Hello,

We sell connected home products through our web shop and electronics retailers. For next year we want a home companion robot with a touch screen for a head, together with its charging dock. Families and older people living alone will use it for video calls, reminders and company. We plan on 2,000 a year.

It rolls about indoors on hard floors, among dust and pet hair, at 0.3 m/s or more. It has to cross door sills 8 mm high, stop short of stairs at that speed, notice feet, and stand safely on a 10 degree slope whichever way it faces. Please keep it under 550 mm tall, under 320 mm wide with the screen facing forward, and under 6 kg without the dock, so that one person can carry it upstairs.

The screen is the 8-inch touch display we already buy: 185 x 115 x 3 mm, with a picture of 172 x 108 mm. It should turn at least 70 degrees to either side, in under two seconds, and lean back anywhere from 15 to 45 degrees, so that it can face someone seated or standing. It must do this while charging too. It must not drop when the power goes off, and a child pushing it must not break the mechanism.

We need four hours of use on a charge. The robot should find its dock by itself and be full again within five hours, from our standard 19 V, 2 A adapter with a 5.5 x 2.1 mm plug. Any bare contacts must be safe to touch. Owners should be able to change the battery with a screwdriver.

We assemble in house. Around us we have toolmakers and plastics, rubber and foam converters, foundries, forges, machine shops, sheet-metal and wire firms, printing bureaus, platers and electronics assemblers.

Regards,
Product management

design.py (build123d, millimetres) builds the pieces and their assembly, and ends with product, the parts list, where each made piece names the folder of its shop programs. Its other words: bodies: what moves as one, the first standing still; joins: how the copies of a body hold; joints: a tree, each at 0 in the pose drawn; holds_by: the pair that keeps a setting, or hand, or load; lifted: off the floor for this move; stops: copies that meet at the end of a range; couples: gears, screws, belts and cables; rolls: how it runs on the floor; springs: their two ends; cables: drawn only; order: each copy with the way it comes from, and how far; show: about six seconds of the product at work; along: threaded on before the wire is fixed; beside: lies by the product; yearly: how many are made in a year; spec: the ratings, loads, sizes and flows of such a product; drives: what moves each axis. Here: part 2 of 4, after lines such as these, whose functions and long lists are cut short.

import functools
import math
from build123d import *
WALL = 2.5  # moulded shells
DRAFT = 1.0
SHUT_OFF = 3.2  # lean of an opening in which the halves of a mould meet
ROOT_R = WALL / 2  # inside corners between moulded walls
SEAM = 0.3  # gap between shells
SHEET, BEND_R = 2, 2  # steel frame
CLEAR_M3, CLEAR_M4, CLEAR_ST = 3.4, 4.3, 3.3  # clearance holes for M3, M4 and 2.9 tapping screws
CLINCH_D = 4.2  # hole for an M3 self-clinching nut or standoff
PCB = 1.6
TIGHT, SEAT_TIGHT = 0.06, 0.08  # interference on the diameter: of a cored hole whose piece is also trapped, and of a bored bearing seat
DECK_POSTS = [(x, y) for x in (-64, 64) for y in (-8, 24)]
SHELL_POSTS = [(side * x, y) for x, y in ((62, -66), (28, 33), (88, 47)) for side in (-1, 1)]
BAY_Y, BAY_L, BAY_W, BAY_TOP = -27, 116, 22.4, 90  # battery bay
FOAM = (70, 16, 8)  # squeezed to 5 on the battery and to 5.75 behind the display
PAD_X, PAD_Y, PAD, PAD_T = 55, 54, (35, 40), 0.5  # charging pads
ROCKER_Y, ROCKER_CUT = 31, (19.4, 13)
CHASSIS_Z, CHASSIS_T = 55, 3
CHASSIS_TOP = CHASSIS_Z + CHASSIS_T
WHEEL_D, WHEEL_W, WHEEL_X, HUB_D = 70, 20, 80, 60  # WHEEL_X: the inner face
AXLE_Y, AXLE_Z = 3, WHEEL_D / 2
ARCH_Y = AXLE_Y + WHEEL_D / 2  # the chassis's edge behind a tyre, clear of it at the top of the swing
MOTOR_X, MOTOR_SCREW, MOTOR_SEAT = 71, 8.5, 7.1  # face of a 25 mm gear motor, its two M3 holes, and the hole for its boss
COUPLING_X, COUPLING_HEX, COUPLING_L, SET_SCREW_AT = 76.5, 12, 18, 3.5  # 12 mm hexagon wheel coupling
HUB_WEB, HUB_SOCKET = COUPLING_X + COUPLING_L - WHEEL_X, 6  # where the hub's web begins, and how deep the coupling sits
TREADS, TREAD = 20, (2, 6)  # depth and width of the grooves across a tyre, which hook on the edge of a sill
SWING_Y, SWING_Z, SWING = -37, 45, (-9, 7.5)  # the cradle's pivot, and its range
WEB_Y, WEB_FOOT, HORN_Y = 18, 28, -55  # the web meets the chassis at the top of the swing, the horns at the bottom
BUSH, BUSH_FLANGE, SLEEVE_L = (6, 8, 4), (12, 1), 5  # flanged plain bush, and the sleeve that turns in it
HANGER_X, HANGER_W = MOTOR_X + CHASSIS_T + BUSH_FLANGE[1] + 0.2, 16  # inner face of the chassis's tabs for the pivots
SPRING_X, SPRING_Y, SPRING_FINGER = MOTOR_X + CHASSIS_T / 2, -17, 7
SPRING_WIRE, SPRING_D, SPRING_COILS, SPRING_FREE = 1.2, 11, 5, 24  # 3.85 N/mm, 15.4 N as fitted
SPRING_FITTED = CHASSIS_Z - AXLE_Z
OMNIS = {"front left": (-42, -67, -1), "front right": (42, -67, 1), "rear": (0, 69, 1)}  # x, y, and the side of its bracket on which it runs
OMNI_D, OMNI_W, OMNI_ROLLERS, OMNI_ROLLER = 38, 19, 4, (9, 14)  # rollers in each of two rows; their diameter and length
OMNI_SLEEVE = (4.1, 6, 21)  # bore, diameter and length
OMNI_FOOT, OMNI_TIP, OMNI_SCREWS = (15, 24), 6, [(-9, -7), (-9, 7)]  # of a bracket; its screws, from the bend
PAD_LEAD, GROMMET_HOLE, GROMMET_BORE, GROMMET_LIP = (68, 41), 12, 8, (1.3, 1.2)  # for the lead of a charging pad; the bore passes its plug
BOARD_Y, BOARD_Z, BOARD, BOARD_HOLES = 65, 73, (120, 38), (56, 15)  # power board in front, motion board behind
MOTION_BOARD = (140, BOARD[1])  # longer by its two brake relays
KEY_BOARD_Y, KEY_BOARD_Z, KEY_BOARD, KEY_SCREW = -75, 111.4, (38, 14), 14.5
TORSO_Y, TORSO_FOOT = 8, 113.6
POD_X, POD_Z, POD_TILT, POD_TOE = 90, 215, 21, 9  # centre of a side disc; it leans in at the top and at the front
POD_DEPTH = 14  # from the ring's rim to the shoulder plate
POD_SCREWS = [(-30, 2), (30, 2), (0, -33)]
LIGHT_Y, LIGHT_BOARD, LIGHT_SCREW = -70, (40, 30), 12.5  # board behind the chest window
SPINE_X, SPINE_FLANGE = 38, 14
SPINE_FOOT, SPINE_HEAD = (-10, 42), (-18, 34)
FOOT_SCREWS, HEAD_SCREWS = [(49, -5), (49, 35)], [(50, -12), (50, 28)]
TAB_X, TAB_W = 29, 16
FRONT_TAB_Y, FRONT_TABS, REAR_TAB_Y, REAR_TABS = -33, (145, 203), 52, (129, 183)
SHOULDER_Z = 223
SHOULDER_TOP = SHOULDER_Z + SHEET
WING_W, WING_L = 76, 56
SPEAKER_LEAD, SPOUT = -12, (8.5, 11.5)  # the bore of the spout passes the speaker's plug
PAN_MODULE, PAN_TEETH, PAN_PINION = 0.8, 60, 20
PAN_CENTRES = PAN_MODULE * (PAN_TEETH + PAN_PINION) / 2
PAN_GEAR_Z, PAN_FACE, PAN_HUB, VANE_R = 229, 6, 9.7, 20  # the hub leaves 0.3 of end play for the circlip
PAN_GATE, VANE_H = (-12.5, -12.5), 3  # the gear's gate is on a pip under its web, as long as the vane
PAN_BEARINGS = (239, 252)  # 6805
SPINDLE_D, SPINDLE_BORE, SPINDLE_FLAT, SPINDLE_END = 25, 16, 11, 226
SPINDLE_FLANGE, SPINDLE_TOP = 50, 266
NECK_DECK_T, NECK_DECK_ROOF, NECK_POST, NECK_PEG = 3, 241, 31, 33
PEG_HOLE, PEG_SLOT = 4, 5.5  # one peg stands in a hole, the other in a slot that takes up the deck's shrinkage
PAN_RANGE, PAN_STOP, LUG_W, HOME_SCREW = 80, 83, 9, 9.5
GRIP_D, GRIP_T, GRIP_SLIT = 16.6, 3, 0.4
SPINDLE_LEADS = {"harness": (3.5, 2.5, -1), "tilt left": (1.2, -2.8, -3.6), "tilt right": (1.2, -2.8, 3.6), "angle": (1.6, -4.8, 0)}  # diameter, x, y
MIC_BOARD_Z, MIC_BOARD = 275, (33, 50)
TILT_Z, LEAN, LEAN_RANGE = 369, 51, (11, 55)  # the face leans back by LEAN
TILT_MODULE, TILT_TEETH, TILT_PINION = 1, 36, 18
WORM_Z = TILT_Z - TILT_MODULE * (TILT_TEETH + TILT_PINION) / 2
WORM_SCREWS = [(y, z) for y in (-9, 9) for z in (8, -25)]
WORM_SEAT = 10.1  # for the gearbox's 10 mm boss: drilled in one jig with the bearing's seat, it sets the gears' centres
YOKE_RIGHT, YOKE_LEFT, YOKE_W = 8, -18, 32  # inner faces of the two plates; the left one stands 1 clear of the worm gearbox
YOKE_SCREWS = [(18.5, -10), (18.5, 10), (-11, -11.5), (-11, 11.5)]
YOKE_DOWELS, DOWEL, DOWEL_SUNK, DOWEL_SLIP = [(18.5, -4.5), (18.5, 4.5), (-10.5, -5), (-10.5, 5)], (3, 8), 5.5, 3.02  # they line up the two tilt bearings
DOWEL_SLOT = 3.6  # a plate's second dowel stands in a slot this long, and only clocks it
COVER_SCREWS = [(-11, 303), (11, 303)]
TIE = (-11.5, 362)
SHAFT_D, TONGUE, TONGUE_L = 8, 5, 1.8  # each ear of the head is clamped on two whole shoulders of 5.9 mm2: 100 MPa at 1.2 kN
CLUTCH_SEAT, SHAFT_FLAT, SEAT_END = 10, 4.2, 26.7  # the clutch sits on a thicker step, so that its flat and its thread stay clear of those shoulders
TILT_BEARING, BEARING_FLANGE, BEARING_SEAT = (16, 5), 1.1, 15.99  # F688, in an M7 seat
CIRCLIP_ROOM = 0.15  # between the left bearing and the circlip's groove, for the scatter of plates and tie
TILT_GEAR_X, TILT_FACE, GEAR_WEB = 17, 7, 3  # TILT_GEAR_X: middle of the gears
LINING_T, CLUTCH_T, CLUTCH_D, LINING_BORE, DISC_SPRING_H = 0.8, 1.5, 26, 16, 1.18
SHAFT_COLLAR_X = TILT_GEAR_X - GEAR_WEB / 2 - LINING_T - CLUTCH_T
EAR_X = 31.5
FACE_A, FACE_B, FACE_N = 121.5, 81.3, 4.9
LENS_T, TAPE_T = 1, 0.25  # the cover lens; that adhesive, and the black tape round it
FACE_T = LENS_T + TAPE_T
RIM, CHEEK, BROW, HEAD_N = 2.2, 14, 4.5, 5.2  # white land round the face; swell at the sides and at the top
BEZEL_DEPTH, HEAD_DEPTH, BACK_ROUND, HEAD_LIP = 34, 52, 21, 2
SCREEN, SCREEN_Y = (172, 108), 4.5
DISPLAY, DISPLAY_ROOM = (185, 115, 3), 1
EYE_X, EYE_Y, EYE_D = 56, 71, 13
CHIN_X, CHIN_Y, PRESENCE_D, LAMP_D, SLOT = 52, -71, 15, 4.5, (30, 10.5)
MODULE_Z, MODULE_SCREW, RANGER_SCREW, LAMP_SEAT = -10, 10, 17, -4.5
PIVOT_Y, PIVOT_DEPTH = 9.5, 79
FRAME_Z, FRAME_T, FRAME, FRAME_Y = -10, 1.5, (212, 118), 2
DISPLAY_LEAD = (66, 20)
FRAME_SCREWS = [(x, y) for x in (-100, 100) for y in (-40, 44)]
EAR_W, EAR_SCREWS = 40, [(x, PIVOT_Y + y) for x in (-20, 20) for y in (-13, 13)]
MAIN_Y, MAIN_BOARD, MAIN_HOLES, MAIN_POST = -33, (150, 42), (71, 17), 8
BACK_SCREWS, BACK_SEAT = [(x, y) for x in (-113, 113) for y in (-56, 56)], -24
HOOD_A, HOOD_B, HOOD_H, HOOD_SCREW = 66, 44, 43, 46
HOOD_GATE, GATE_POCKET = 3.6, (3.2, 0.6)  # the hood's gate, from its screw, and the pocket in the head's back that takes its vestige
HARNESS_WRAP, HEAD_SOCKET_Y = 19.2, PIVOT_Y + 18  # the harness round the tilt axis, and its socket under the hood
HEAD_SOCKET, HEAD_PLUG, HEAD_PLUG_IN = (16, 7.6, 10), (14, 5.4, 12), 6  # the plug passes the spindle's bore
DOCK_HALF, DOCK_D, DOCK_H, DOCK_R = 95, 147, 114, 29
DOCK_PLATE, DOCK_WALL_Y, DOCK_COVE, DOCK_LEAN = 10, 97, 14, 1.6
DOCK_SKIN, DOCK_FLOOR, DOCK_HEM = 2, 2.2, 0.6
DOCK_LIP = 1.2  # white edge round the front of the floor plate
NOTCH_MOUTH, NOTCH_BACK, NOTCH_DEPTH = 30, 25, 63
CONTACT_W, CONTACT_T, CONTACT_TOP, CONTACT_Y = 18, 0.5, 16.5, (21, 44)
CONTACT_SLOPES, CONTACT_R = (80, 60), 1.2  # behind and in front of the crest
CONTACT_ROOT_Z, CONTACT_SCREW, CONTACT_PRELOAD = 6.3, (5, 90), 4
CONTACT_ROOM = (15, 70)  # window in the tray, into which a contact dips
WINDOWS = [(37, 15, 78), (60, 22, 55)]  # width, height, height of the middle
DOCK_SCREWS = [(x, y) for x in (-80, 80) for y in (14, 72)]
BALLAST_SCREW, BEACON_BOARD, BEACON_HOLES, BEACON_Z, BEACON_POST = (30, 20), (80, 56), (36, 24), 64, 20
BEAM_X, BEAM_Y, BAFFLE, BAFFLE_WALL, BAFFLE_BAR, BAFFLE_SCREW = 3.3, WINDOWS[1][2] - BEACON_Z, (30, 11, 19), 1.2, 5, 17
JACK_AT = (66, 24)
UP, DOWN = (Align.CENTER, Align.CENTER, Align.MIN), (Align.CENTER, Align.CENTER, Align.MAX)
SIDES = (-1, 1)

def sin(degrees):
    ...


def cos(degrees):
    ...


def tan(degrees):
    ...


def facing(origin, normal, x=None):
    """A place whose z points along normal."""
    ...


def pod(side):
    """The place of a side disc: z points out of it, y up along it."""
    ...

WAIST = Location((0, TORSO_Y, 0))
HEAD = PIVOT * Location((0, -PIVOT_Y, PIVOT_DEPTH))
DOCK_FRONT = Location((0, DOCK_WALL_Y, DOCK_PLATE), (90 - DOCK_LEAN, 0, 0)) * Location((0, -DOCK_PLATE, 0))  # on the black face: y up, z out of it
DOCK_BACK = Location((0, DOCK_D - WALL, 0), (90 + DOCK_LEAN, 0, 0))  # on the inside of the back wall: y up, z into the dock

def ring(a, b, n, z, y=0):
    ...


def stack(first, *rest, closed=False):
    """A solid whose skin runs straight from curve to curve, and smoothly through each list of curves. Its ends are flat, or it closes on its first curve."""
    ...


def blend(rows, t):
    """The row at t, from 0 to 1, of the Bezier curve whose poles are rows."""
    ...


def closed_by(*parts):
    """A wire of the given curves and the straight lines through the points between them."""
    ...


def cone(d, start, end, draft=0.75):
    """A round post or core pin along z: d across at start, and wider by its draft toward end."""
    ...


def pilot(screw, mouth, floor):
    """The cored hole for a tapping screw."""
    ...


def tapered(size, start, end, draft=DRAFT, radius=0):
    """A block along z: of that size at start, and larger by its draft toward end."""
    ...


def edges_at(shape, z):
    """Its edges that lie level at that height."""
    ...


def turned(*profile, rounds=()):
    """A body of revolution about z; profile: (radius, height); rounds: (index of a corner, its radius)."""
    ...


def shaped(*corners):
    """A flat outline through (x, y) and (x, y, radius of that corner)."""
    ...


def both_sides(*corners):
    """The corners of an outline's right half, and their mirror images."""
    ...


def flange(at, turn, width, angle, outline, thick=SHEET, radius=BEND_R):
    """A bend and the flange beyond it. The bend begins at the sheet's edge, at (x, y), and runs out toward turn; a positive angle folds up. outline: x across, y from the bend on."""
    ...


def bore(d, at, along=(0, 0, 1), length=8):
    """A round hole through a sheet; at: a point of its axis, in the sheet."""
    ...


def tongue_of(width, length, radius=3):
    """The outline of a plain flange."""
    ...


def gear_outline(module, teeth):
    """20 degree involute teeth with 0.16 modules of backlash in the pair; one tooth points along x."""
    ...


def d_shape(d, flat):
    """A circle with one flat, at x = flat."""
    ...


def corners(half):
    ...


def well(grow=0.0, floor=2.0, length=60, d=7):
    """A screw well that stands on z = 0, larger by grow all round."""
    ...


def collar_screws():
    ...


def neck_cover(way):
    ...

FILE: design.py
def make_neck_cover_right():
    return neck_cover(1)


# ======== Head shells


def bezel_rows(depth):
    """Half width, half height, fullness and level of the rim from the face back to the seam, depth under the skin."""
    rows = []
    for turn in (0, 12, 24, 36, 48, 60, 72, 84):
        s, z = sin(turn) / sin(84), -BEZEL_DEPTH * (1 - cos(turn)) / (1 - cos(84))
        if not depth or z < -FACE_T - depth - 1.5:
            inset = [depth * math.hypot(1, swell / BEZEL_DEPTH / tan(max(turn, 1))) for swell in (CHEEK, BROW)]
            rows.append((FACE_A + RIM + CHEEK * s - inset[0], FACE_B + RIM + BROW * s - inset[1], FACE_N + (HEAD_N - FACE_N) * s, z))
    return rows


def bezel_side(depth):
    return [ring(*row) for row in bezel_rows(depth)]


def seam_ring(inset, z):
    return ring(FACE_A + RIM + CHEEK - inset, FACE_B + RIM + BROW - inset, HEAD_N, z)


def bezel_floor(depth):
    """The row at the edge of the plate behind the face, depth under its front."""
    return FACE_A + RIM + 0.45 * CHEEK - 2 * depth, FACE_B + RIM + 0.45 * BROW - 1.3 * depth, FACE_N + 0.1, -FACE_T - depth


def bezel_root():
    """Curves of the round from the rim's inside to the plate's back"""
    a, b, n, z = corner = bezel_floor(WALL)
    poles = [blend([corner, bezel_rows(WALL)[0]], 1 / 3), corner, (a - ROOT_R, b - ROOT_R, n, z)]
    return [ring(*blend(poles, k / 3)) for k in range(4)]


def module_places():
    """Middle of each camera and sensor behind the face, and how far its screws stand from there."""
    return [(-EYE_X, EYE_Y, MODULE_SCREW), (EYE_X, EYE_Y, MODULE_SCREW), (-CHIN_X, CHIN_Y, MODULE_SCREW), (0, CHIN_Y + 1, RANGER_SCREW)]


def module_screws():
    return [(x + side * apart, y) for x, y, apart in module_places() for side in SIDES]


def make_head_bezel():
    outer, inner, root, plate = bezel_side(0), bezel_side(WALL), bezel_root(), -FACE_T - WALL
    lip = -BEZEL_DEPTH - HEAD_LIP
    with BuildPart() as bezel:
        add(stack(ring(FACE_A + 0.2, FACE_B + 0.2, FACE_N, -FACE_T), ring(FACE_A + 0.25, FACE_B + 0.25, FACE_N, 0), outer[0], outer[1:], seam_ring(1.4, -BEZEL_DEPTH),
                  seam_ring(1.45, lip), seam_ring(WALL - 0.05, lip), inner[-1], inner[-2::-1], root[0], root[1:]))
        with Locations(*FRAME_SCREWS):
            add(cone(6, FRAME_Z, plate + 1))
            add(pilot(2.9, FRAME_Z, -FACE_T - 0.9), mode=Mode.SUBTRACT)
        with Locations(*BACK_SCREWS):
            add(cone(6, BACK_SEAT, plate + 1))
            add(pilot(2.9, BACK_SEAT, plate), mode=Mode.SUBTRACT)
        with Locations(*module_screws()):
            add(cone(4.6, MODULE_Z, plate + 1))
            add(pilot(2.2, MODULE_Z, plate), mode=Mode.SUBTRACT)
        with Locations((CHIN_X, CHIN_Y)):
            add(cone(5.6, LAMP_SEAT, plate + 1))
        with BuildSketch(Plane.XY.offset(plate - 1)):
            with Locations((0, SCREEN_Y)):
                RectangleRounded(DISPLAY[0] + 2 * DISPLAY_ROOM, DISPLAY[1] + 2 * DISPLAY_ROOM, 1)
            with Locations((-EYE_X, EYE_Y), (EYE_X, EYE_Y)):
                Circle(3.6)
            with Locations((-CHIN_X, CHIN_Y)):
                Circle(5.1)
            with Locations((0, CHIN_Y + 1)):
                Rectangle(24.4, 6.4)
            with Locations((CHIN_X, CHIN_Y)):
                Circle(3.1 / 2)
        extrude(amount=WALL + 2, mode=Mode.SUBTRACT)
    return bezel.part


def face_outline():
    """The face, with its openings for the cameras, the sensors and the lamp."""
    with BuildSketch() as outline:
        add(Face(ring(FACE_A, FACE_B, FACE_N, 0)))
        with Locations((-EYE_X, EYE_Y), (EYE_X, EYE_Y)):
            Circle(EYE_D / 2, mode=Mode.SUBTRACT)
        with Locations((-CHIN_X, CHIN_Y)):
            Circle(PRESENCE_D / 2, mode=Mode.SUBTRACT)
        with Locations((CHIN_X, CHIN_Y)):
            Circle(LAMP_D / 2, mode=Mode.SUBTRACT)
        with Locations((0, CHIN_Y + 1)):
            RectangleRounded(*SLOT, 0.5, mode=Mode.SUBTRACT)
    return outline.face()


def make_face_panel():
    """One unbroken, lightly smoked lens over the screen."""
    with BuildPart() as panel:
        extrude(face_outline(), amount=LENS_T, dir=(0, 0, -1))
    return panel.part


def make_face_tape():
    """Sticky on both sides: it holds the lens on the bezel, and the display's rim on the lens. The clear adhesive fills its window."""
    with BuildPart() as tape:
        with BuildSketch():
            add(face_outline())
            with Locations((0, SCREEN_Y)):
                RectangleRounded(*SCREEN, 0.5, mode=Mode.SUBTRACT)
        extrude(amount=TAPE_T, dir=(0, 0, 1))
    return tape.part


def back_side(depth, first=4):
    """Curves of the head's back from the seam to its flat, depth under the skin."""
    rise, edge = HEAD_DEPTH - BEZEL_DEPTH - SEAM, BEZEL_DEPTH + SEAM
    turns = [first + (90 - first) * k / 6 for k in range(7)]
    return [seam_ring(depth + (BACK_ROUND - depth) * (1 - cos(t) / cos(4)), -edge - (rise - depth) * (sin(t) - sin(4)) / (1 - sin(4))) for t in turns]


def back_core():
    curves = back_side(WALL / 2 + 0.3)
    return stack(curves[0], curves[1:])


def back_places():
    return [facing((x, y, BACK_SEAT), (0, 0, -1)) for x, y in BACK_SCREWS]


def make_head_back():
    outer, inner, lip = back_side(0), back_side(WALL, 18), -BEZEL_DEPTH - HEAD_LIP - 0.2
    with BuildPart() as wells:
        with Locations(*back_places()):
            add(well(1.6, 0, 40))
        add(back_core().fuse(Solid.make_box(300, 200, 20, Plane((-150, -100, -BEZEL_DEPTH - 2)))), mode=Mode.INTERSECT)
    with BuildPart() as back:
        add(stack(outer[-1], outer[-2::-1], seam_ring(1.25, -BEZEL_DEPTH - SEAM), seam_ring(1.3, lip), seam_ring(WALL + 0.5, lip), inner[1:]))
        add(wells.part)
        with Locations(*back_places()):
            add(well(0, 2, 40), mode=Mode.SUBTRACT)
            Cylinder(CLEAR_ST / 2, 6, mode=Mode.SUBTRACT)
        with Locations((-HOOD_SCREW, PIVOT_Y), (HOOD_SCREW, PIVOT_Y)):
            add(cone(6, 10 - HEAD_DEPTH, 1 - HEAD_DEPTH))
            add(pilot(2.9, -HEAD_DEPTH, 11 - HEAD_DEPTH), mode=Mode.SUBTRACT)
        with Locations((-HOOD_SCREW, PIVOT_Y + HOOD_GATE, -HEAD_DEPTH)):
            add(cone(GATE_POCKET[0], GATE_POCKET[1], 0, 5), mode=Mode.SUBTRACT)
        with BuildSketch(Plane.XY.offset(-HEAD_DEPTH - 1)):
            with Locations(*[(side * (EAR_X + SHEET / 2), PIVOT_Y) for side in SIDES]):
                Rectangle(SHEET + 1, 33)
            with Locations((0, HEAD_SOCKET_Y)):
                Rectangle(HEAD_SOCKET[0] + 0.3, HEAD_SOCKET[1] + 0.3)
            with Locations((0, -50)):  # cool air comes in below, and rises along the frame
                with GridLocations(7, 0, 13, 1):
                    SlotOverall(18, 2.5, rotation=90)
            with Locations((-88, 36), (88, 36)):
                with GridLocations(7, 0, 6, 1):
                    SlotOverall(18, 2.5, rotation=90)
        extrude(amount=WALL + 2, mode=Mode.SUBTRACT)
    return back.part


def hood_side(depth):
    """Curves of the hood from its foot up to its crown, depth under the skin."""
    fall = lambda t: 1 - cos(t) / cos(6)
    return [ring(HOOD_A - depth - (26 - depth) * fall(t), HOOD_B - depth - (20 - depth) * fall(t), 3, (HOOD_H - depth) * (sin(t) - sin(6)) / (1 - sin(6))) for t in range(6, 91, 12)]


def hood_core():
    curves = hood_side(WALL / 2)
    return stack(curves[0], curves[1:])


def hood_slot():
    """Room for the neck to swing."""
    return Pos(0, -27) * tapered((2 * EAR_X + 2.6, 102.4), -1, HOOD_H + 3, -1.3, 6)


def make_hinge_hood():
    """z points away from the back of the head."""
    outer, inner = hood_side(0), hood_side(WALL)
    with BuildPart() as wells:
        with Locations((-HOOD_SCREW, 0), (HOOD_SCREW, 0)):
            add(well(1.6, 0, 50))
        add(hood_core(), mode=Mode.INTERSECT)
    with BuildPart() as hood:
        add(stack(outer[-1], outer[-2::-1], inner[0], inner[1:]))
        add(wells.part)
        with Locations((-HOOD_SCREW, 0), (HOOD_SCREW, 0)):
            add(well(0, 2, 50), mode=Mode.SUBTRACT)
            Cylinder(CLEAR_ST / 2, 6, mode=Mode.SUBTRACT)
        add(hood_slot(), mode=Mode.SUBTRACT)
    return hood.part


# ======== Dock


def notch(grow, z):
    """The room in front of the floor plate, with the notch for the rear omni wheel."""
    mouth, back, deep = NOTCH_MOUTH + grow, NOTCH_BACK + grow, NOTCH_DEPTH + grow
    return Pos(0, 0, z) * shaped(*both_sides((DOCK_HALF + 20, -20), (DOCK_HALF + 20, grow), (mouth, grow, 14 - grow), (back, deep, 6 + grow)))


def dock_block(inset=0.0, low=DOCK_HEM):
    """The dock as a full block with its rounded shoulders, less inset."""
    half, back, top = lambda z: DOCK_HALF - inset - z * tan(DOCK_LEAN), lambda z: DOCK_D - inset - z * tan(DOCK_LEAN), DOCK_H - inset
    with BuildPart() as block:
        with BuildSketch(Plane.XZ):
            add(shaped(*both_sides((half(low), low), (half(top), top, DOCK_R - inset))))
        extrude(amount=DOCK_D, both=True)
        with BuildSketch(Plane.YZ):
            add(shaped((-10, low), (back(low), low), (back(top), top), (-10, top)))
        extrude(amount=DOCK_HALF + 5, both=True, mode=Mode.INTERSECT)
        loft([notch(inset - 2.5, 0), notch(inset + 0.5, DOCK_PLATE + 2)], ruled=True, mode=Mode.SUBTRACT)
        with Locations((0, DOCK_WALL_Y - DOCK_COVE - 105, DOCK_PLATE + 1)):
            Box(300, 200, 200, align=UP, mode=Mode.SUBTRACT)
    return block.part


def dock_hollow(depth, reach=DOCK_HALF + 60):
    """All that lies over the floor plate and before the wall, down to depth under the black face."""
    y, z, top = DOCK_WALL_Y + depth, DOCK_PLATE - depth, DOCK_H + 60
    with BuildPart() as hollow:
        with BuildSketch(Plane.YZ):
            add(shaped((-70, z), (y - depth * tan(DOCK_LEAN), z, DOCK_COVE + depth), (y + (top - DOCK_PLATE) * tan(DOCK_LEAN), top), (-70, top)))
        extrude(amount=reach, both=True)
    return hollow.part


def dock_front(grow):
    """The room before the floor plate, larger by grow, as high as the black face."""
    with BuildPart() as front:
        loft([notch(grow + 0.05, DOCK_PLATE - DOCK_SKIN - 0.5), notch(grow - 0.05, DOCK_PLATE + 2)], ruled=True)
    return front.part


def dock_divide():
    """The plane of the black face's back, which parts the floor plate's tray from the tall room."""
    return Plane(DOCK_FRONT).offset(-DOCK_SKIN)


def dock_room():
    """The tall room. Its open front leans more than the black face, so that it reaches a little into the tray's floor"""
    y = lambda z: DOCK_WALL_Y + DOCK_SKIN / cos(DOCK_LEAN) + (z - DOCK_PLATE) * tan(DOCK_LEAN)
    with BuildPart() as room:
        add(dock_block(WALL, -1))
        fillet(room.faces().sort_by(Axis.Y)[-1].edges().sort_by(Axis.Z)[1:], ROOT_R)
        split(bisect_by=Plane((0, y(DOCK_H), DOCK_H), z_dir=(0, 1, -tan(SHUT_OFF))))
        for side in SIDES:
            split(bisect_by=Plane((side * (DOCK_HALF - WALL), y(0), 0), z_dir=(-side, 1, -2 * tan(DOCK_LEAN))))
    return room.part


def dock_back_holes():
    spots = [(-BALLAST_SCREW[0], BALLAST_SCREW[1], CLEAR_M3), (*BALLAST_SCREW, CLEAR_M3), (*JACK_AT, 8.2)]
    return [facing((DOCK_BACK * Pos(x, z, 1)).position, (0, 1, 0)) * Solid.make_cylinder(d / 2, 46) for x, z, d in spots]


def contact_screws():
    return [(side * PAD_X + way * CONTACT_SCREW[0], CONTACT_SCREW[1]) for side in SIDES for way in SIDES]


def make_dock_body():
    floor = DOCK_FLOOR + 1.8
    with BuildPart() as tray:
        with Locations((0, 60)):
            add(tapered((2 * DOCK_HALF - 6.4, 140), floor, 40))
        loft([notch(2.2, floor), notch(1.8, 40)], ruled=True, mode=Mode.SUBTRACT)
        fillet(edges_at(tray, floor), ROOT_R)
        split(bisect_by=dock_divide())
    with BuildPart() as sole:
        add(dock_block(WALL, -1))
        split(bisect_by=Plane.XY.offset(DOCK_FLOOR), keep=Keep.BOTTOM)
        fillet(edges_at(sole, DOCK_FLOOR), 1)
    with BuildPart() as seat:  # for the black face, behind the lip
        add(dock_hollow(DOCK_SKIN))
        add(dock_front(DOCK_LIP), mode=Mode.SUBTRACT)
        add(dock_hollow(0))
    with BuildPart() as body:
        add(dock_block())
        add([seat.part, dock_room(), tray.part, sole.part], mode=Mode.SUBTRACT)
        with Locations(*contact_screws()):
            add([cone(5, CONTACT_ROOT_Z, floor - 1), cone(5, DOCK_HEM, floor - 0.8)])
            add(pilot(2.2, CONTACT_ROOT_Z, 0), mode=Mode.SUBTRACT)
        with Locations(*[(side * PAD_X, sum(CONTACT_ROOM) / 2, floor) for side in SIDES]):
            Box(CONTACT_W + 1.5, CONTACT_ROOM[1] - CONTACT_ROOM[0], 5, mode=Mode.SUBTRACT)
        with Locations(*DOCK_SCREWS):
            Cylinder(1.25, 10, mode=Mode.SUBTRACT)
        add(dock_back_holes(), mode=Mode.SUBTRACT)
    return body.part


def window_outline(width, height, grow=0.0):
    w, h = width / 2 + grow, height / 2 + grow
    return shaped(*both_sides((w, -h, 4 + grow), (w, h, 1.5 + grow)))


def window_holes(reach):
    """The stepped openings for the two filters, reach out of the black face."""
    with BuildPart() as holes:
        for width, height, z in WINDOWS:
            for grow, depth in ((0.2, 1), (-1.2, DOCK_SKIN + 0.5)):
                extrude(DOCK_FRONT * Pos(0, z, -depth) * window_outline(width, height, grow), amount=depth + reach, dir=(0, -1, 0))
    return holes.part


def make_dock_face():
    under = DOCK_PLATE - DOCK_SKIN
    with BuildPart() as face:
        add(dock_block())
        add(dock_hollow(DOCK_SKIN), mode=Mode.INTERSECT)
        add([dock_hollow(0), dock_front(DOCK_LIP + 0.15)], mode=Mode.SUBTRACT)
        with Locations(*DOCK_SCREWS):
            add(cone(4.6, DOCK_FLOOR + 1.8, under + 1))
            add(pilot(2.2, DOCK_FLOOR, under + 0.8), mode=Mode.SUBTRACT)
        with Locations(*[(side * PAD_X, sum(CONTACT_Y) / 2, DOCK_PLATE) for side in SIDES]):
            Box(CONTACT_W + 1, CONTACT_Y[1] - CONTACT_Y[0] + 1.5, 8, mode=Mode.SUBTRACT)
        add(window_holes(1), mode=Mode.SUBTRACT)
    return face.part


def filter_pane(width, height):
    with BuildPart() as pane:
        extrude(window_outline(width, height), amount=1)
    return pane.part


def make_upper_filter():
    return filter_pane(*WINDOWS[0][:2])


def make_lower_filter():
    return filter_pane(*WINDOWS[1][:2])


# ======== Running gear


def board_posts():
    return [(x, side * BOARD_Y + y) for side in SIDES for x, y in corners(BOARD_HOLES)]


OMNI_BRACKETS = [Location((x - side * (OMNI_SLEEVE[2] / 2 + CHASSIS_T + BEND_R), y, CHASSIS_Z - CHASSIS_T), (0, 0, 90 - 90 * side)) for x, y, side in OMNIS.values()]


def bracket_screws():
    return [tuple((place * Pos(*at)).position)[:2] for place in OMNI_BRACKETS for at in OMNI_SCREWS]


def make_omni_bracket():
    """Its foot lies under the chassis; the wheel's sleeve is screwed against its leg."""
    (length, width), axle = OMNI_FOOT, CHASSIS_Z - CHASSIS_T - OMNI_D / 2
    leg = shaped(*both_sides((width / 2, 0), (width / 2, 10, 5), (OMNI_TIP, axle - BEND_R + OMNI_TIP, 5)))
    with BuildPart() as bracket:
        with BuildSketch():
            add(Rot(0, 0, 90) * tongue_of(width, length))
        extrude(amount=CHASSIS_T)
        add(flange((0, 0), 0, width, -90, leg, CHASSIS_T))
        add([bore(CLEAR_M3, (*at, 0)) for at in OMNI_SCREWS], mode=Mode.SUBTRACT)
        add(bore(4, (BEND_R, 0, -axle), (1, 0, 0)), mode=Mode.SUBTRACT)  # M4
    return bracket.part


def make_chassis():
    edge, bend, ends = WHEEL_X - 2, HANGER_X - BEND_R, [SWING_Y + way * (HANGER_W / 2 + CHASSIS_T) for way in SIDES]
    hanger = tongue_of(HANGER_W, CHASSIS_Z - BEND_R - SWING_Z + HANGER_W / 2, 7)
    with BuildPart() as plate:
        with BuildSketch():
            add(shaped(*both_sides((62, -86, 4), (edge, -74, 4), (edge, ends[0], 1), (bend, ends[0], 1), (bend, ends[1], 1), (edge, ends[1], 1), (edge, ARCH_Y, 2), (95, ARCH_Y, 4), (95, 56, 4), (62, 86, 4))))
            with Locations((0, BAY_Y)):
                RectangleRounded(BAY_L + 7, BAY_W + 6.6, 4, mode=Mode.SUBTRACT)
            with Locations((0, AXLE_Y + 1), (0, ROCKER_Y)):  # for the leads of the motors and of the main switch
                RectangleRounded(36, 16, 4, mode=Mode.SUBTRACT)
            with Locations(*[(side * PAD_LEAD[0], PAD_LEAD[1]) for side in SIDES]):
                Circle(GROMMET_HOLE / 2, mode=Mode.SUBTRACT)
            with Locations(*SHELL_POSTS, *DECK_POSTS, *board_posts(), *bracket_screws()):  # M3
                Circle(1.5, mode=Mode.SUBTRACT)
            with Locations((-SPRING_X, SPRING_Y), (SPRING_X, SPRING_Y)):  # M4, for the screws whose heads centre the springs
                Circle(2, mode=Mode.SUBTRACT)
            with Locations(*[(side * x, y) for side in SIDES for x, y in FOOT_SCREWS]):
                Circle(CLEAR_M3 / 2, mode=Mode.SUBTRACT)
        extrude(amount=CHASSIS_T)
        for side in SIDES:  # hangers for the cradle
            add(flange((side * bend, SWING_Y), 90 - 90 * side, HANGER_W, -90, hanger, CHASSIS_T))
            add(bore(BUSH[1], (side * HANGER_X, SWING_Y, SWING_Z - CHASSIS_Z), (1, 0, 0)), mode=Mode.SUBTRACT)
    return plate.part


def meets_chassis(y, swing):
    """The point of the cradle at y that touches the chassis at that swing."""
    return y, SWING_Z + (CHASSIS_Z - SWING_Z - (y - SWING_Y) * sin(swing)) / cos(swing)


def make_drive_cradle():
    """y is the height, and z runs forward from the back of the web. The motors' holes and the pivots' threads are made in one jig."""
    back, root, top, eye = WEB_Y + CHASSIS_T, WEB_Y - BEND_R, meets_chassis(WEB_Y + CHASSIS_T, SWING[1])[1], BUSH_FLANGE[0] / 2 + 0.5
    tip, heel, seat = meets_chassis(HORN_Y, SWING[0]), meets_chassis(HORN_Y + 6, SWING[0]), SPRING_D / 2 + 1.5
    finger = [(SPRING_Y + way * SPRING_FINGER / 2, *z) for way in SIDES for z in [(AXLE_Z,), (AXLE_Z + SPRING_FINGER, 2)][::-way]]
    side_view = [(root, WEB_FOOT), (AXLE_Y, WEB_FOOT, 4), (SWING_Y + 8, WEB_FOOT - 2, 5), (HORN_Y, tip[1] - 8, 3), tip, heel, (SPRING_Y - seat - 3, SWING_Z + eye, 4), (SPRING_Y - seat, AXLE_Z, 1.5),
                 *finger, (SPRING_Y + seat, AXLE_Z, 1), (AXLE_Y - 9, top, 4), (root, top)]
    middle = (WEB_FOOT + top) / 2
    with BuildPart() as cradle:
        with Locations((0, middle)):
            Box(MOTOR_X - BEND_R, top - WEB_FOOT, CHASSIS_T, align=(Align.MIN, Align.CENTER, Align.MIN))
        add(flange((MOTOR_X - BEND_R, middle), 0, top - WEB_FOOT, 90, shaped(*[(middle - z, root - y, *radius) for y, z, *radius in side_view]), CHASSIS_T))
        holes = [(MOTOR_SEAT, AXLE_Y, AXLE_Z), *[(CLEAR_M3, AXLE_Y + way * MOTOR_SCREW, AXLE_Z) for way in SIDES], (4, SWING_Y, SWING_Z)]  # the last is M4
        add([bore(d, (MOTOR_X, z, back - y), (1, 0, 0)) for d, y, z in holes], mode=Mode.SUBTRACT)
        mirror(about=Plane.YZ)
    return cradle.part


def make_cradle_spring():
    with BuildPart() as spring:
        Cylinder(SPRING_D / 2, SPRING_FITTED, align=UP)
        Cylinder(SPRING_D / 2 - SPRING_WIRE, SPRING_FITTED, align=UP, mode=Mode.SUBTRACT)
    return spring.part


def rim_profile():
    """Radius and height of the hub's rim, with the ridge that keys the tyre."""
    r = HUB_D / 2
    return [(r - 0.2, 0), (r, HUB_WEB), (r + 1.5, HUB_WEB), (r + 1.5, HUB_WEB + WALL), (r, HUB_WEB + WALL), (r - 0.12, WHEEL_W)]


def make_wheel_hub():
    """z points outward. The socket takes a 12 mm hexagon wheel coupling."""
    r, web, mouth = HUB_D / 2, HUB_WEB + WALL, HUB_WEB - HUB_SOCKET
    with BuildPart() as hub:
        add(turned((0, mouth), (8.9, mouth), (9, HUB_WEB), (r - WALL, HUB_WEB), (r - WALL + 0.2, 0), *rim_profile(), (r - WALL + 0.12, WHEEL_W), (r - WALL, web), (0, web),
                   rounds=[(k, ROOT_R) for k in (2, 3, -2)]))
        with PolarLocations((r + 6.5) / 2, 6):  # ribs
            add(tapered((r - 9.5, 1.3), mouth + 0.5, HUB_WEB + 0.5))
        add(hexagon(COUPLING_HEX + 0.1, HUB_SOCKET, mouth), mode=Mode.SUBTRACT)
        add(cone(COUPLING_HEX, mouth + 1.2, mouth, 45), mode=Mode.SUBTRACT)  # lead-in
        Cylinder(CLEAR_M4 / 2, 2 * WHEEL_W, mode=Mode.SUBTRACT)
    return hub.part

def make_tyre():
    r = WHEEL_D / 2
    with BuildPart() as tyre:
        add(turned((r - 0.3, 0), (r, WHEEL_W / 2), (r - 0.3, WHEEL_W), *rim_profile()[::-1], rounds=[(0, 2.5), (2, 2.5)]))
        with PolarLocations(r, TREADS, 180 / TREADS):
            add([tapered((2 * TREAD[0], TREAD[1]), WHEEL_W / 2, end, radius=0.8) for end in (-1, WHEEL_W + 1)], mode=Mode.SUBTRACT)
    return tyre.part


def make_charging_pad():
    with BuildPart() as pad:
        with BuildSketch():
            RectangleRounded(*PAD, 3)
        extrude(amount=PAD_T)
        add(flange((0, -PAD[1] / 2), -90, 6, 90, tongue_of(6, 8, 1.5), PAD_T, PAD_T))  # solder tab
    return pad.part


def make_foam_pad():
    with BuildPart() as pad:
        with BuildSketch():
            RectangleRounded(*FOAM[:2], 3)
        extrude(amount=FOAM[2])
    return pad.part


# ======== Spine


def make_upright_right():
    """x runs to the back, y up and z outward."""
    reach = SHEET + BEND_R
    low, high, front, rear = CHASSIS_TOP + reach, SHOULDER_Z - reach, FRONT_TAB_Y + reach, REAR_TAB_Y - reach
    with BuildPart() as upright:
        with BuildSketch():
            add(shaped((SPINE_FOOT[0], low), (SPINE_FOOT[1], low), (SPINE_FOOT[1], 98, 3), (rear, 106, 3), (rear, 205, 3), (SPINE_HEAD[1], high - 3, 2), (SPINE_HEAD[1], high), (SPINE_HEAD[0], high),
                       (SPINE_HEAD[0], high - 3, 1), (front, high - 5, 1), (front, 122, 3), (SPINE_FOOT[0], 98, 3)))
            with Locations((11, 136), (11, 182)):
                RectangleRounded(40, 32, 8, mode=Mode.SUBTRACT)
        extrude(amount=SHEET)
        for ends, y, turn, screws, face in ((SPINE_FOOT, low, -90, FOOT_SCREWS, CHASSIS_TOP + 1), (SPINE_HEAD, high, 90, HEAD_SCREWS, SHOULDER_Z - 1)):
            add(flange((sum(ends) / 2, y), turn, ends[1] - ends[0], 90, tongue_of(ends[1] - ends[0], SPINE_FLANGE)))
            add([bore(CLINCH_D, (along, face, out - SPINE_X), (0, 1, 0), 3) for out, along in screws], mode=Mode.SUBTRACT)
        for x, turn, heights, d, face in ((front, 180, FRONT_TABS, 4.5, FRONT_TAB_Y + 1), (rear, 0, REAR_TABS, CLINCH_D, REAR_TAB_Y - 1)):  # tabs for the torso's halves
            for y in heights:
                add(flange((x, y), turn, TAB_W, -90, tongue_of(TAB_W, 13)))
                add(bore(d, (face, y, TAB_X - SPINE_X), (1, 0, 0), 3), mode=Mode.SUBTRACT)
    return upright.part


def make_upright_left():
    with BuildPart() as upright:
        mirror(make_upright_right(), about=Plane.XY)
    return upright.part


SHOULDER = WAIST * Location((0, 0, SHOULDER_Z))


def make_shoulder_plate():
    back = (POD_DEPTH + SHEET + BEND_R + (SHOULDER_Z - BEND_R - POD_Z) * sin(POD_TILT)) / cos(POD_TILT)
    x, y = POD_X - back * cos(POD_TOE), back * sin(POD_TOE)  # where a wing's bend begins
    ends = [(x + way * WING_W / 2 * sin(POD_TOE), y + way * WING_W / 2 * cos(POD_TOE)) for way in SIDES]
    wing = shaped(*both_sides((WING_W / 2, 0), (WING_W / 2, 20, 6), (9, WING_L, 6)))
    with BuildPart() as plate:
        with BuildSketch():
            add(shaped(*both_sides((10, -PAN_CENTRES - 14, 5), (17, -NECK_POST - 6, 4), (48, -NECK_POST - 6, 6), *ends)))
            Circle(SPINDLE_BORE / 2 + 2, mode=Mode.SUBTRACT)
            with Locations((0, VANE_R)):  # for the fork of the home switch
                RectangleRounded(6.4, 7.4, 0.5, mode=Mode.SUBTRACT)
            with Locations((-HOME_SCREW, VANE_R), (HOME_SCREW, VANE_R)):  # M2
                Circle(1, mode=Mode.SUBTRACT)
            with Locations((0, -PAN_CENTRES)):
                Circle(MOTOR_SEAT / 2, mode=Mode.SUBTRACT)
            with Locations((-NECK_PEG, 0)):
                Circle(PEG_HOLE / 2, mode=Mode.SUBTRACT)
            with Locations((NECK_PEG, 0)):
                SlotOverall(PEG_SLOT, PEG_HOLE, mode=Mode.SUBTRACT)
            with Locations(*corners((NECK_POST, NECK_POST)), *[(side * MOTOR_SCREW, -PAN_CENTRES) for side in SIDES], *[(side * u, v - TORSO_Y) for side in SIDES for u, v in HEAD_SCREWS]):
                Circle(CLEAR_M3 / 2, mode=Mode.SUBTRACT)
        extrude(amount=SHEET)
        for side in SIDES:
            add(flange((side * x, y), 90 - side * (90 + POD_TOE), WING_W, POD_TILT - 90, wing))
            holes = [bore(CLINCH_D, (*at, -POD_DEPTH - 1), length=3) for at in POD_SCREWS] + [bore(SPOUT[1] + 1, (0, SPEAKER_LEAD, -POD_DEPTH))]
            add([SHOULDER.inverse() * pod(side) * hole for hole in holes], mode=Mode.SUBTRACT)
    return plate.part


# ======== Pan joint


def gear_case(grow, z):
    """The outline round both pan gears."""
    big, small = PAN_MODULE * PAN_TEETH / 2 + 3 + grow, PAN_MODULE * PAN_PINION / 2 + 3.6 + grow
    turn = math.degrees(math.asin((big - small) / PAN_CENTRES))
    at = lambda r, y, side: (side * r * cos(turn), y - r * sin(turn), z)
    return Face(closed_by(Edge.make_three_point_arc(at(big, 0, 1), (0, big, z), at(big, 0, -1)),
                          Edge.make_three_point_arc(at(small, -PAN_CENTRES, -1), (0, -PAN_CENTRES - small, z), at(small, -PAN_CENTRES, 1))))


def make_neck_deck():
    """Its seats take two 6805 bearings."""
    seat, ceiling, (low, high) = (37 - SEAT_TIGHT) / 2, NECK_DECK_ROOF - WALL, PAN_BEARINGS
    with BuildPart() as deck:
        add(tapered((2 * NECK_POST + 12,) * 2, SHOULDER_TOP, SHOULDER_TOP + NECK_DECK_T, -DRAFT, 6))
        loft([gear_case(WALL, SHOULDER_TOP), gear_case(WALL - 0.3, NECK_DECK_ROOF)], ruled=True)
        fillet(deck.edges(Select.NEW).group_by(Axis.Z)[-1], ROOT_R)
        fillet(edges_at(deck, NECK_DECK_ROOF), ROOT_R + WALL)
        add(cone(42.6, high + 7, NECK_DECK_ROOF - 1))
        fillet(deck.edges(Select.NEW), ROOT_R)
        loft([gear_case(0.02, SHOULDER_TOP - 1), gear_case(-0.25, ceiling)], ruled=True, mode=Mode.SUBTRACT)
        fillet(edges_at(deck, ceiling), ROOT_R)
        add(turned((0, ceiling - 1), (seat + 0.5, ceiling - 1), (seat + 0.5, ceiling), (seat, low), (seat, low + 7), (17.5, low + 7), (17.4, high), (seat, high), (seat, high + 6.5),
                   (seat + 0.5, high + 7), (0, high + 7)), mode=Mode.SUBTRACT)
        with Locations(*[Rot(0, 0, -side * PAN_STOP) * Pos(side * (LUG_W / 2 + 1.75), 23.4) for side in SIDES]):  # end stops
            add(tapered((3.4, 8.4), PAN_GEAR_Z + PAN_FACE + 0.6, ceiling + 0.3))
        with Locations((-NECK_PEG, 0), (NECK_PEG, 0)):  # pegs that set the gears' centres
            add(turned((0, SHOULDER_Z + 0.2), (1.6, SHOULDER_Z + 0.2), (1.95, SHOULDER_Z + 0.6), (1.95, SHOULDER_TOP + 1), (0, SHOULDER_TOP + 1)))
        add([bore(CLEAR_M3, (*at, SHOULDER_TOP)) for at in corners((NECK_POST, NECK_POST))], mode=Mode.SUBTRACT)
    return deck.part


def spindle_profile():
    """Radius and height, from the lower end up; the groove is that of a DIN 471 25 x 1.2 circlip."""
    r, groove, shoulder, rim = SPINDLE_D / 2, 23.9 / 2, PAN_BEARINGS[1] + 7, SPINDLE_FLANGE / 2
    return [(r - 0.5, SPINDLE_END), (r, SPINDLE_END + 0.5), (r, PAN_GEAR_Z - 1.3), (groove, PAN_GEAR_Z - 1.3), (groove, PAN_GEAR_Z), (r, PAN_GEAR_Z), (r, shoulder), (14.25, shoulder),
            (14.25, shoulder + 2), (rim, shoulder + 2), (rim, SPINDLE_TOP - 0.5), (rim - 0.5, SPINDLE_TOP)]


def make_pan_spindle():
    r = SPINDLE_BORE / 2
    with BuildPart() as spindle:
        add(turned((r, SPINDLE_END + 1), (r + 1, SPINDLE_END), *spindle_profile(), (r + 1, SPINDLE_TOP), (r, SPINDLE_TOP - 1)))
        with Locations(*[(side * (SPINDLE_FLAT + 5), 0, PAN_BEARINGS[0]) for side in SIDES]):  # two flats for the gear
            Box(10, SPINDLE_D, 20, align=DOWN, mode=Mode.SUBTRACT)
        add([bore(3, (*at, SPINDLE_TOP - 2.5), length=5) for at in YOKE_SCREWS], mode=Mode.SUBTRACT)  # M3
        with Locations(*[(*at, SPINDLE_TOP) for at in YOKE_DOWELS]):  # drilled and reamed
            add(turned((0, 0), (DOWEL[0] / 2, 0), (DOWEL[0] / 2, -DOWEL_SUNK - 0.5), (1.4, -DOWEL_SUNK - 0.5), (0, -DOWEL_SUNK - 1.3)), mode=Mode.SUBTRACT)
    return spindle.part


def make_pan_gear():
    with BuildPart() as vane:  # shades the home switch while the head looks to one side
        add(turned((VANE_R - 0.55, -VANE_H), (VANE_R + 0.55, -VANE_H), (VANE_R + 0.65, 1), (VANE_R - 0.65, 1)))
        split(bisect_by=Plane.YZ)
    with BuildPart() as gear:
        extrude(gear_outline(PAN_MODULE, PAN_TEETH), amount=PAN_FACE)
        add(cone(40, WALL, PAN_FACE + 1), mode=Mode.SUBTRACT)
        add(cone(28.8, PAN_HUB, 1))
        add(vane.part)
        with Locations(PAN_GATE):
            add(cone(2, -VANE_H, 1))
        with Locations((0, 20.7)):  # lug for the end stops
            add(tapered((LUG_W, 3.3), PAN_FACE + 2.8, WALL - 0.5, 0.6))
        with BuildSketch(Plane.XY.offset(-1)):  # bore with two flats
            Circle(SPINDLE_D / 2 + 0.04)
            Rectangle(2 * SPINDLE_FLAT + 0.08, 2 * SPINDLE_D, mode=Mode.INTERSECT)
        extrude(amount=PAN_HUB + 2, mode=Mode.SUBTRACT)
        add(cone(2 * SPINDLE_FLAT, PAN_FACE + 0.5, PAN_FACE + 2.2, 45), mode=Mode.SUBTRACT)  # lead-in
        add(cone(2 * SPINDLE_FLAT + 3.4, PAN_FACE + 2.2, PAN_HUB), mode=Mode.SUBTRACT)
    return gear.part


def make_cable_grip():
    """The leads go in through its slits, which close when it is pushed into the spindle. They twist below it, and pull on nothing above."""
    with BuildPart() as grip:
        with BuildSketch():
            Circle(GRIP_D / 2)
            for d, x, y in SPINDLE_LEADS.values():
                with Locations(Location((x, y), math.degrees(math.atan2(y, x)))):
                    Circle(d / 2, mode=Mode.SUBTRACT)
                    Rectangle(GRIP_D, GRIP_SLIT, align=(Align.MIN, Align.CENTER), mode=Mode.SUBTRACT)
        extrude(amount=GRIP_T)
    return grip.part


PINIONS = {"pan": (PAN_MODULE, PAN_PINION, PAN_FACE + 1, 4), "tilt": (TILT_MODULE, TILT_PINION, TILT_FACE, 6)}  # module, teeth, width, shaft


def pinion_bore(shaft):
    """Diameter and flat of the bore that is bonded on a motor's D shaft."""
    return shaft + 0.08, shaft / 2 - 0.46


def pinion(module, teeth, width, shaft):
    with BuildPart() as wheel:
        with BuildSketch():
            add(gear_outline(module, teeth))
            add(d_shape(*pinion_bore(shaft)), mode=Mode.SUBTRACT)
        extrude(amount=width)
    return wheel.part


def make_pan_pinion():
    return pinion(*PINIONS["pan"])


def make_tilt_pinion():
    return pinion(*PINIONS["tilt"])


# ======== Tilt joint


def in_foot(side, places):
    """Those places of the spindle's flange that lie under a yoke plate, in the plate's own frame."""
    return [(y, SPINDLE_TOP + SHEET / 2, x - (YOKE_RIGHT if side > 0 else YOKE_LEFT - SHEET)) for x, y in places if x * side > 0]


def yoke_plate(side, foot, holes):
    """x runs to the back, y up and z to the right. It stands on two dowels of the spindle, by a hole and a slot; its seat, for an F688 bearing, is reamed from the foot in one jig with that hole."""
    low, (hole, slot) = SPINDLE_TOP + SHEET + BEND_R, in_foot(side, YOKE_DOWELS)
    with BuildPart() as plate:
        with BuildSketch():
            with Locations((0, low)):
                Rectangle(YOKE_W, TILT_Z - low, align=(Align.CENTER, Align.MIN))
            with Locations((0, TILT_Z)):
                Circle(YOKE_W / 2)
            for d, at in [(BEARING_SEAT, (0, TILT_Z)), (CLEAR_M3, TIE), *[(CLINCH_D, at) for at in COVER_SCREWS], *holes]:
                with Locations(at):
                    Circle(d / 2, mode=Mode.SUBTRACT)
        extrude(amount=SHEET)
        add(flange((0, low), -90, YOKE_W, 90, tongue_of(YOKE_W, foot)))
        add([bore(DOWEL_SLIP, hole, (0, 1, 0), 3), *[bore(CLEAR_M3, at, (0, 1, 0), 3) for at in in_foot(side, YOKE_SCREWS)]], mode=Mode.SUBTRACT)
        with BuildSketch(Plane(slot, (1, 0, 0), (0, 1, 0))):
            SlotOverall(DOWEL_SLOT, DOWEL_SLIP)
        extrude(amount=SHEET, both=True, mode=Mode.SUBTRACT)
    return plate.part


def make_yoke_right():
    return yoke_plate(1, 11, [(WORM_SEAT, (0, WORM_Z)), *[(CLEAR_M3, (y, WORM_Z + z)) for y, z in WORM_SCREWS]])


def make_yoke_left():
    return yoke_plate(-1, 9, [])


TILT_SEATS = (YOKE_LEFT - SHEET - BEARING_FLANGE, YOKE_RIGHT + SHEET + BEARING_FLANGE)  # outer faces of the two bearings
TILT_GROOVE = TILT_SEATS[0] - CIRCLIP_ROOM  # the groove's inner wall
SHAFT_END, SHAFT_THREAD = EAR_X + TONGUE_L, TILT_GEAR_X + TILT_FACE / 2  # M10 x 1 runs from SHAFT_THREAD to SEAT_END


def shaft_profile():
    """Radius and place along the axis, from the left end; the groove is that of a DIN 471 8 x 0.8 circlip."""
    r, seat, left, right = SHAFT_D / 2, CLUTCH_SEAT / 2, TILT_GROOVE, TILT_SEATS[1]
    return [(r - 0.5, -SHAFT_END), (r, 0.5 - SHAFT_END), (r, left - 0.9), (3.8, left - 0.9), (3.8, left), (r, left), (r, right), (5.25, right), (5.25, right + 0.5), (seat + 1.5, right + 0.5),
            (seat + 1.5, SHAFT_COLLAR_X), (seat, SHAFT_COLLAR_X), (seat, SEAT_END - 0.7), (seat - 0.7, SEAT_END), (r, SEAT_END), (r, SHAFT_END - 0.5), (r - 0.5, SHAFT_END)]


def make_tilt_shaft():
    with BuildPart() as shaft:
        add(turned((0, -SHAFT_END), *shaft_profile(), (0, SHAFT_END)))
        with Locations((SHAFT_FLAT + 5, 0, SHAFT_COLLAR_X)):  # flat for the clutch plates
            Box(10, 10, 30, align=UP, mode=Mode.SUBTRACT)
        with Locations(*[(way * (TONGUE / 2 + 5), 0, side * (EAR_X + 5)) for way in SIDES for side in SIDES]):  # tongues for the head's bracket
            Box(10, 10, 10, mode=Mode.SUBTRACT)
        for side in SIDES:  # M3
            with Locations(facing((0, 0, side * SHAFT_END), (0, 0, -side))):
                add(turned((0, 0), (1.5, 0), (1.5, 7), (1.25, 7), (1.25, 9), (0, 9.75)), mode=Mode.SUBTRACT)
    return shaft.part


def make_tilt_gear():
    """It turns on the shaft, between the two linings of the slip clutch."""
    with BuildPart() as gear:
        extrude(gear_outline(TILT_MODULE, TILT_TEETH), amount=TILT_FACE / 2, both=True)
        for side in SIDES:
            add(cone(27.5, side * GEAR_WEB / 2, side * TILT_FACE, 2), mode=Mode.SUBTRACT)
        Cylinder(CLUTCH_SEAT / 2 + 0.1, TILT_FACE, mode=Mode.SUBTRACT)
    return gear.part


def make_clutch_plate():
    with BuildPart() as plate:
        with BuildSketch():
            Circle(CLUTCH_D / 2)
            add(d_shape(CLUTCH_SEAT + 0.2, SHAFT_FLAT + 0.1), mode=Mode.SUBTRACT)
        extrude(amount=CLUTCH_T)
    return plate.part


def make_clutch_lining():
    with BuildPart() as lining:
        with BuildSketch():
            Circle(CLUTCH_D / 2)
            Circle(LINING_BORE / 2, mode=Mode.SUBTRACT)
        extrude(amount=LINING_T)
    return lining.part


# ======== Inside the head; z points to the back, x to the left


FRAME_AT = HEAD * Location((0, 0, FRAME_Z), (0, 180, 0))


def main_posts():
    return [(x, MAIN_Y + y) for x, y in corners(MAIN_HOLES)]


def make_head_frame():
    with BuildPart() as frame:
        with BuildSketch():
            with Locations((0, FRAME_Y)):
                RectangleRounded(*FRAME, 6)
            with Locations(*[(side * DISPLAY_LEAD[0], DISPLAY_LEAD[1]) for side in SIDES]):
                RectangleRounded(40, 44, 6, mode=Mode.SUBTRACT)
            with Locations(*FRAME_SCREWS):
                Circle(CLEAR_ST / 2, mode=Mode.SUBTRACT)
            with Locations(*EAR_SCREWS, *main_posts()):
                Circle(CLINCH_D / 2, mode=Mode.SUBTRACT)
        extrude(amount=FRAME_T)
        for side in SIDES:
            add(flange((0, FRAME_Y + side * FRAME[1] / 2), side * 90, 180, 90, tongue_of(180, 5, 2), FRAME_T, FRAME_T))
    return frame.part


def make_head_bracket():
    axis, slot = PIVOT_DEPTH + FRAME_Z - FRAME_T - SHEET - BEND_R, TONGUE / 2 + 0.1
    ear = shaped(*both_sides((EAR_W / 2, 0), (EAR_W / 2, 8, 5), (11, 40, 10), (10, axis + 8, 4), (slot + 1, axis + 8), (slot, axis + 6.5), (slot, axis - SHAFT_D / 2, 0.6)))
    with BuildPart() as bracket:
        with BuildSketch():
            Rectangle(2 * (EAR_X - BEND_R), EAR_W)
            Circle(11, mode=Mode.SUBTRACT)
            with Locations(*[(x, y - PIVOT_Y) for x, y in EAR_SCREWS]):
                Circle(CLEAR_M3 / 2, mode=Mode.SUBTRACT)
        extrude(amount=SHEET)
        for side in SIDES:
            add(flange((side * (EAR_X - BEND_R), 0), 90 - 90 * side, EAR_W, 90, ear))
    return bracket.part


# ======== Inside the dock


def beacon_posts():
    return [(x, BEACON_Z + z) for x, z in corners(BEACON_HOLES)]


def make_dock_ballast():
    """: it closes the dock from below, and carries the beacon board."""
    reach = SHEET + BEND_R
    bend = DOCK_D - WALL - (DOCK_FLOOR + reach) * tan(DOCK_LEAN) - reach / cos(DOCK_LEAN)
    with BuildPart() as ballast:
        with BuildSketch():
            add(shaped(*both_sides((88, DOCK_WALL_Y + 1, 3), (88, bend, 3))))
        extrude(amount=SHEET)
        add(flange((0, bend), 90, 96, 90 + DOCK_LEAN, tongue_of(96, 90, 6)))
        holes = [bore(CLINCH_D, (*at, 1)) for at in (*beacon_posts(), *[(side * BALLAST_SCREW[0], BALLAST_SCREW[1]) for side in SIDES])]
        add([Pos(0, 0, -DOCK_FLOOR) * DOCK_BACK * hole for hole in holes], mode=Mode.SUBTRACT)
    return ballast.part


def baffle_screws():
    return [(side * BAFFLE_SCREW, BEAM_Y) for side in SIDES]


def make_beam_baffle():
    """: it stands on the beacon board, with a room for each homing beam; the bar before the divider shades each from the other's side."""
    (length, width, depth), roof = BAFFLE, BAFFLE[2] - BAFFLE_WALL
    room, window = (length - 3 * BAFFLE_WALL) / 2, (length - BAFFLE_BAR) / 2 - 2
    with BuildPart() as baffle:
        add(tapered((length, width), 0, depth, -DRAFT, 1.5))
        with Locations((-BAFFLE_SCREW, 0), (BAFFLE_SCREW, 0)):
            add(cone(5, 0, 7.5, -0.75))
            add(pilot(2.2, 0, 6), mode=Mode.SUBTRACT)
        with Locations(*[(side * (room + BAFFLE_WALL) / 2, 0) for side in SIDES]):
            add(tapered((room, width - 2 * BAFFLE_WALL), 0, roof, -0.6), mode=Mode.SUBTRACT)
        with Locations(*[(side * (window + BAFFLE_BAR) / 2, 0, depth) for side in SIDES]):
            Box(window, width - 4, 2 * BAFFLE_WALL + 1, mode=Mode.SUBTRACT)
    return baffle.part


def contact_side(up):
    """Corners of the contact's underside (up = 0) or top (up = 1), from its root over the flat crest and down the ramp to its tongue."""
    t, rise, ramp, high = up * CONTACT_T, *CONTACT_SLOPES, CONTACT_TOP - CONTACT_T - CONTACT_ROOT_Z
    knee, toe, low = CONTACT_Y[1] - 0.5, CONTACT_Y[0] + 0.6, DOCK_PLATE - DOCK_SKIN - CONTACT_T - CONTACT_ROOT_Z
    return [(DOCK_WALL_Y + 3, t), (knee + t * tan(rise / 2), t, CONTACT_R + CONTACT_T - t), (knee - high / tan(rise) + t * tan(rise / 2), high + t, CONTACT_R + t),
            (toe + (high - low) / tan(ramp) - t * tan(ramp / 2), high + t, CONTACT_R + t), (toe - t * tan(ramp / 2), low + t, CONTACT_R + CONTACT_T - t), (toe - 4.5, low + t)]


def make_dock_contact():
    """A leaf spring that rests with its tongue under the floor plate, until the robot's pad presses its crest down."""
    with BuildPart() as contact:
        with BuildSketch(Plane.YZ):
            add(shaped(*contact_side(0), *contact_side(1)[::-1]))
        extrude(amount=CONTACT_W / 2, both=True)
        with Locations(*[(side * CONTACT_SCREW[0], CONTACT_SCREW[1]) for side in SIDES]):
            Cylinder(1.25, 4, mode=Mode.SUBTRACT)
    return contact.part


# ======== Circuit boards


def bare_board(size, holes=(), small=()):
    """holes: for M3 screws; small: for 2.2 tapping screws."""
    with BuildPart() as board:
        with BuildSketch():
            RectangleRounded(*size, 2)
            for d, at in [*[(3.2, at) for at in holes], *[(2.4, at) for at in small]]:
                with Locations(at):
                    Circle(d / 2, mode=Mode.SUBTRACT)
        extrude(amount=PCB)
    return board.part


def make_power_board():
    return bare_board(BOARD, corners(BOARD_HOLES))


def make_motion_board():
    return bare_board(MOTION_BOARD, corners(BOARD_HOLES))


def make_main_board():
    return bare_board(MAIN_BOARD, corners(MAIN_HOLES))


def make_beacon_board():
    return bare_board(BEACON_BOARD, corners(BEACON_HOLES), baffle_screws())


def make_key_board():
    return bare_board(KEY_BOARD, small=[(side * KEY_SCREW, 0) for side in SIDES])


def make_light_board():
    return bare_board(LIGHT_BOARD, small=[(side * LIGHT_SCREW, 0) for side in SIDES])


def make_microphone_board():
    with BuildPart() as board:
        with BuildSketch():
            Circle(MIC_BOARD[1])
            Circle(MIC_BOARD[0], mode=Mode.SUBTRACT)
            with Locations(*corners((NECK_POST, NECK_POST))):
                Circle(1.6, mode=Mode.SUBTRACT)
            with Locations(*collar_screws()):
                Circle(1.2, mode=Mode.SUBTRACT)
        extrude(amount=PCB)
    return board.part


# ======== Bought parts


def sleeve(inside, outside, height, start=0.0):
    with BuildPart() as part:
        with Locations((0, 0, start)):
            Cylinder(outside / 2, height, align=UP)
            Cylinder(inside / 2, height, align=UP, mode=Mode.SUBTRACT)
    return part.part


def hexagon(flats, height, start=0.0):
    return Solid.extrude(Face(Wire.make_polygon([(flats / 2 / cos(30) * cos(30 + 60 * k), flats / 2 / cos(30) * sin(30 + 60 * k), start) for k in range(6)])), (0, 0, height))


def make_screw(d, length):
    """ISO 7380, M3 or M4."""
    r, head, high = d / 2, 0.95 * d, 0.55 * d
    with BuildPart() as screw:
        add(turned((0, -length), (0.77 * r, -length), (r, 0.12 * d - length), (r, 0), (head, 0), (head, 0.24 * high), (0.77 * head, 0.7 * high), (0.42 * head, high), (0, high)))
        add(hexagon({3: 2, 4: 2.5}[d], high, 0.2 * d), mode=Mode.SUBTRACT)
    return screw.part


def make_set_screw():
    """ISO 4026 M4 x 4."""
    with BuildPart() as screw:
        add(turned((0, -4), (1.25, -4), (2, -3.25), (2, 0), (0, 0)))
        add(hexagon(2, 1.5, -1.5), mode=Mode.SUBTRACT)
    return screw.part


def make_dowel():
    r, length = DOWEL[0] / 2, DOWEL[1]
    with BuildPart() as dowel:
        add(turned((0, 0), (r - 0.3, 0), (r, 0.3), (r, length - 0.3), (r - 0.3, length), (0, length)))
    return dowel.part


def make_cap_screw(length):
    """ISO 4762 M2."""
    with BuildPart() as screw:
        add(turned((0, -length), (0.76, -length), (1, 0.24 - length), (1, 0), (1.9, 0), (1.9, 1.8), (1.75, 2), (0, 2)))
        add(hexagon(1.5, 2, 0.9), mode=Mode.SUBTRACT)
    return screw.part


def make_tapping_screw(d, length):
    head, high = 1.9 * d, 0.83 * d
    with BuildPart() as screw:
        add(turned((0, -length), (0.1 * d, -length), (d / 2, 0.8 * d - length), (d / 2, 0), (head / 2, 0), (head / 2, 0.55 * high), (head / 3, high), (0, high)))
        with Locations((0, 0, high)):
            Box(head / 2, 0.2 * d, high, mode=Mode.SUBTRACT)
            Box(0.2 * d, head / 2, high, mode=Mode.SUBTRACT)
    return screw.part


def make_nut(d, flats, height, crown=0.0):
    with BuildPart() as nut:
        add(hexagon(flats, height))
        if crown:  # holds the nylon insert
            add(cone(0.94 * flats, height, height + crown, -20))
        Cylinder(d / 2, 4 * height, mode=Mode.SUBTRACT)
    return nut.part


def make_standoff(length, stud=False):
    with BuildPart() as standoff:
        add(hexagon(5.5, length))
        with Locations((0, 0, length)):
            Cylinder(1.5, 6 if stud else 8, align=DOWN, mode=Mode.SUBTRACT)
        if stud:
            Cylinder(1.5, 6, align=DOWN)
        else:
            Cylinder(1.5, 8, align=UP, mode=Mode.SUBTRACT)
    return standoff.part


def make_clinch_nut():
    with BuildPart() as nut:
        add(turned((1.5, -0.9), (2.1, -0.9), (2.1, 0), (3.15, 0), (3.15, 1.5), (1.5, 1.5)))
    return nut.part


def make_circlip(groove, thick, width, lug, gap):
    """DIN 471, sprung into its groove."""
    r, across = groove / 2, gap / 2 + lug * 0.42
    with BuildPart() as clip:
        with BuildSketch():
            with Locations((0, 0.2 * width)):
                Circle(r + 0.8 * width)
            with Locations((-across, -0.6 * r), (across, -0.6 * r)):
                Rectangle(lug * 0.84, r + lug, align=(Align.CENTER, Align.MAX))
            Circle(r + lug, mode=Mode.INTERSECT)
            Circle(r, mode=Mode.SUBTRACT)
            Rectangle(gap, r + 2 * lug, align=(Align.CENTER, Align.MAX), mode=Mode.SUBTRACT)
            with Locations(*[(side * across, -math.sqrt((r + lug * 0.55) ** 2 - across**2)) for side in SIDES]):
                Circle(lug * 0.2, mode=Mode.SUBTRACT)
        extrude(amount=thick)
    return clip.part
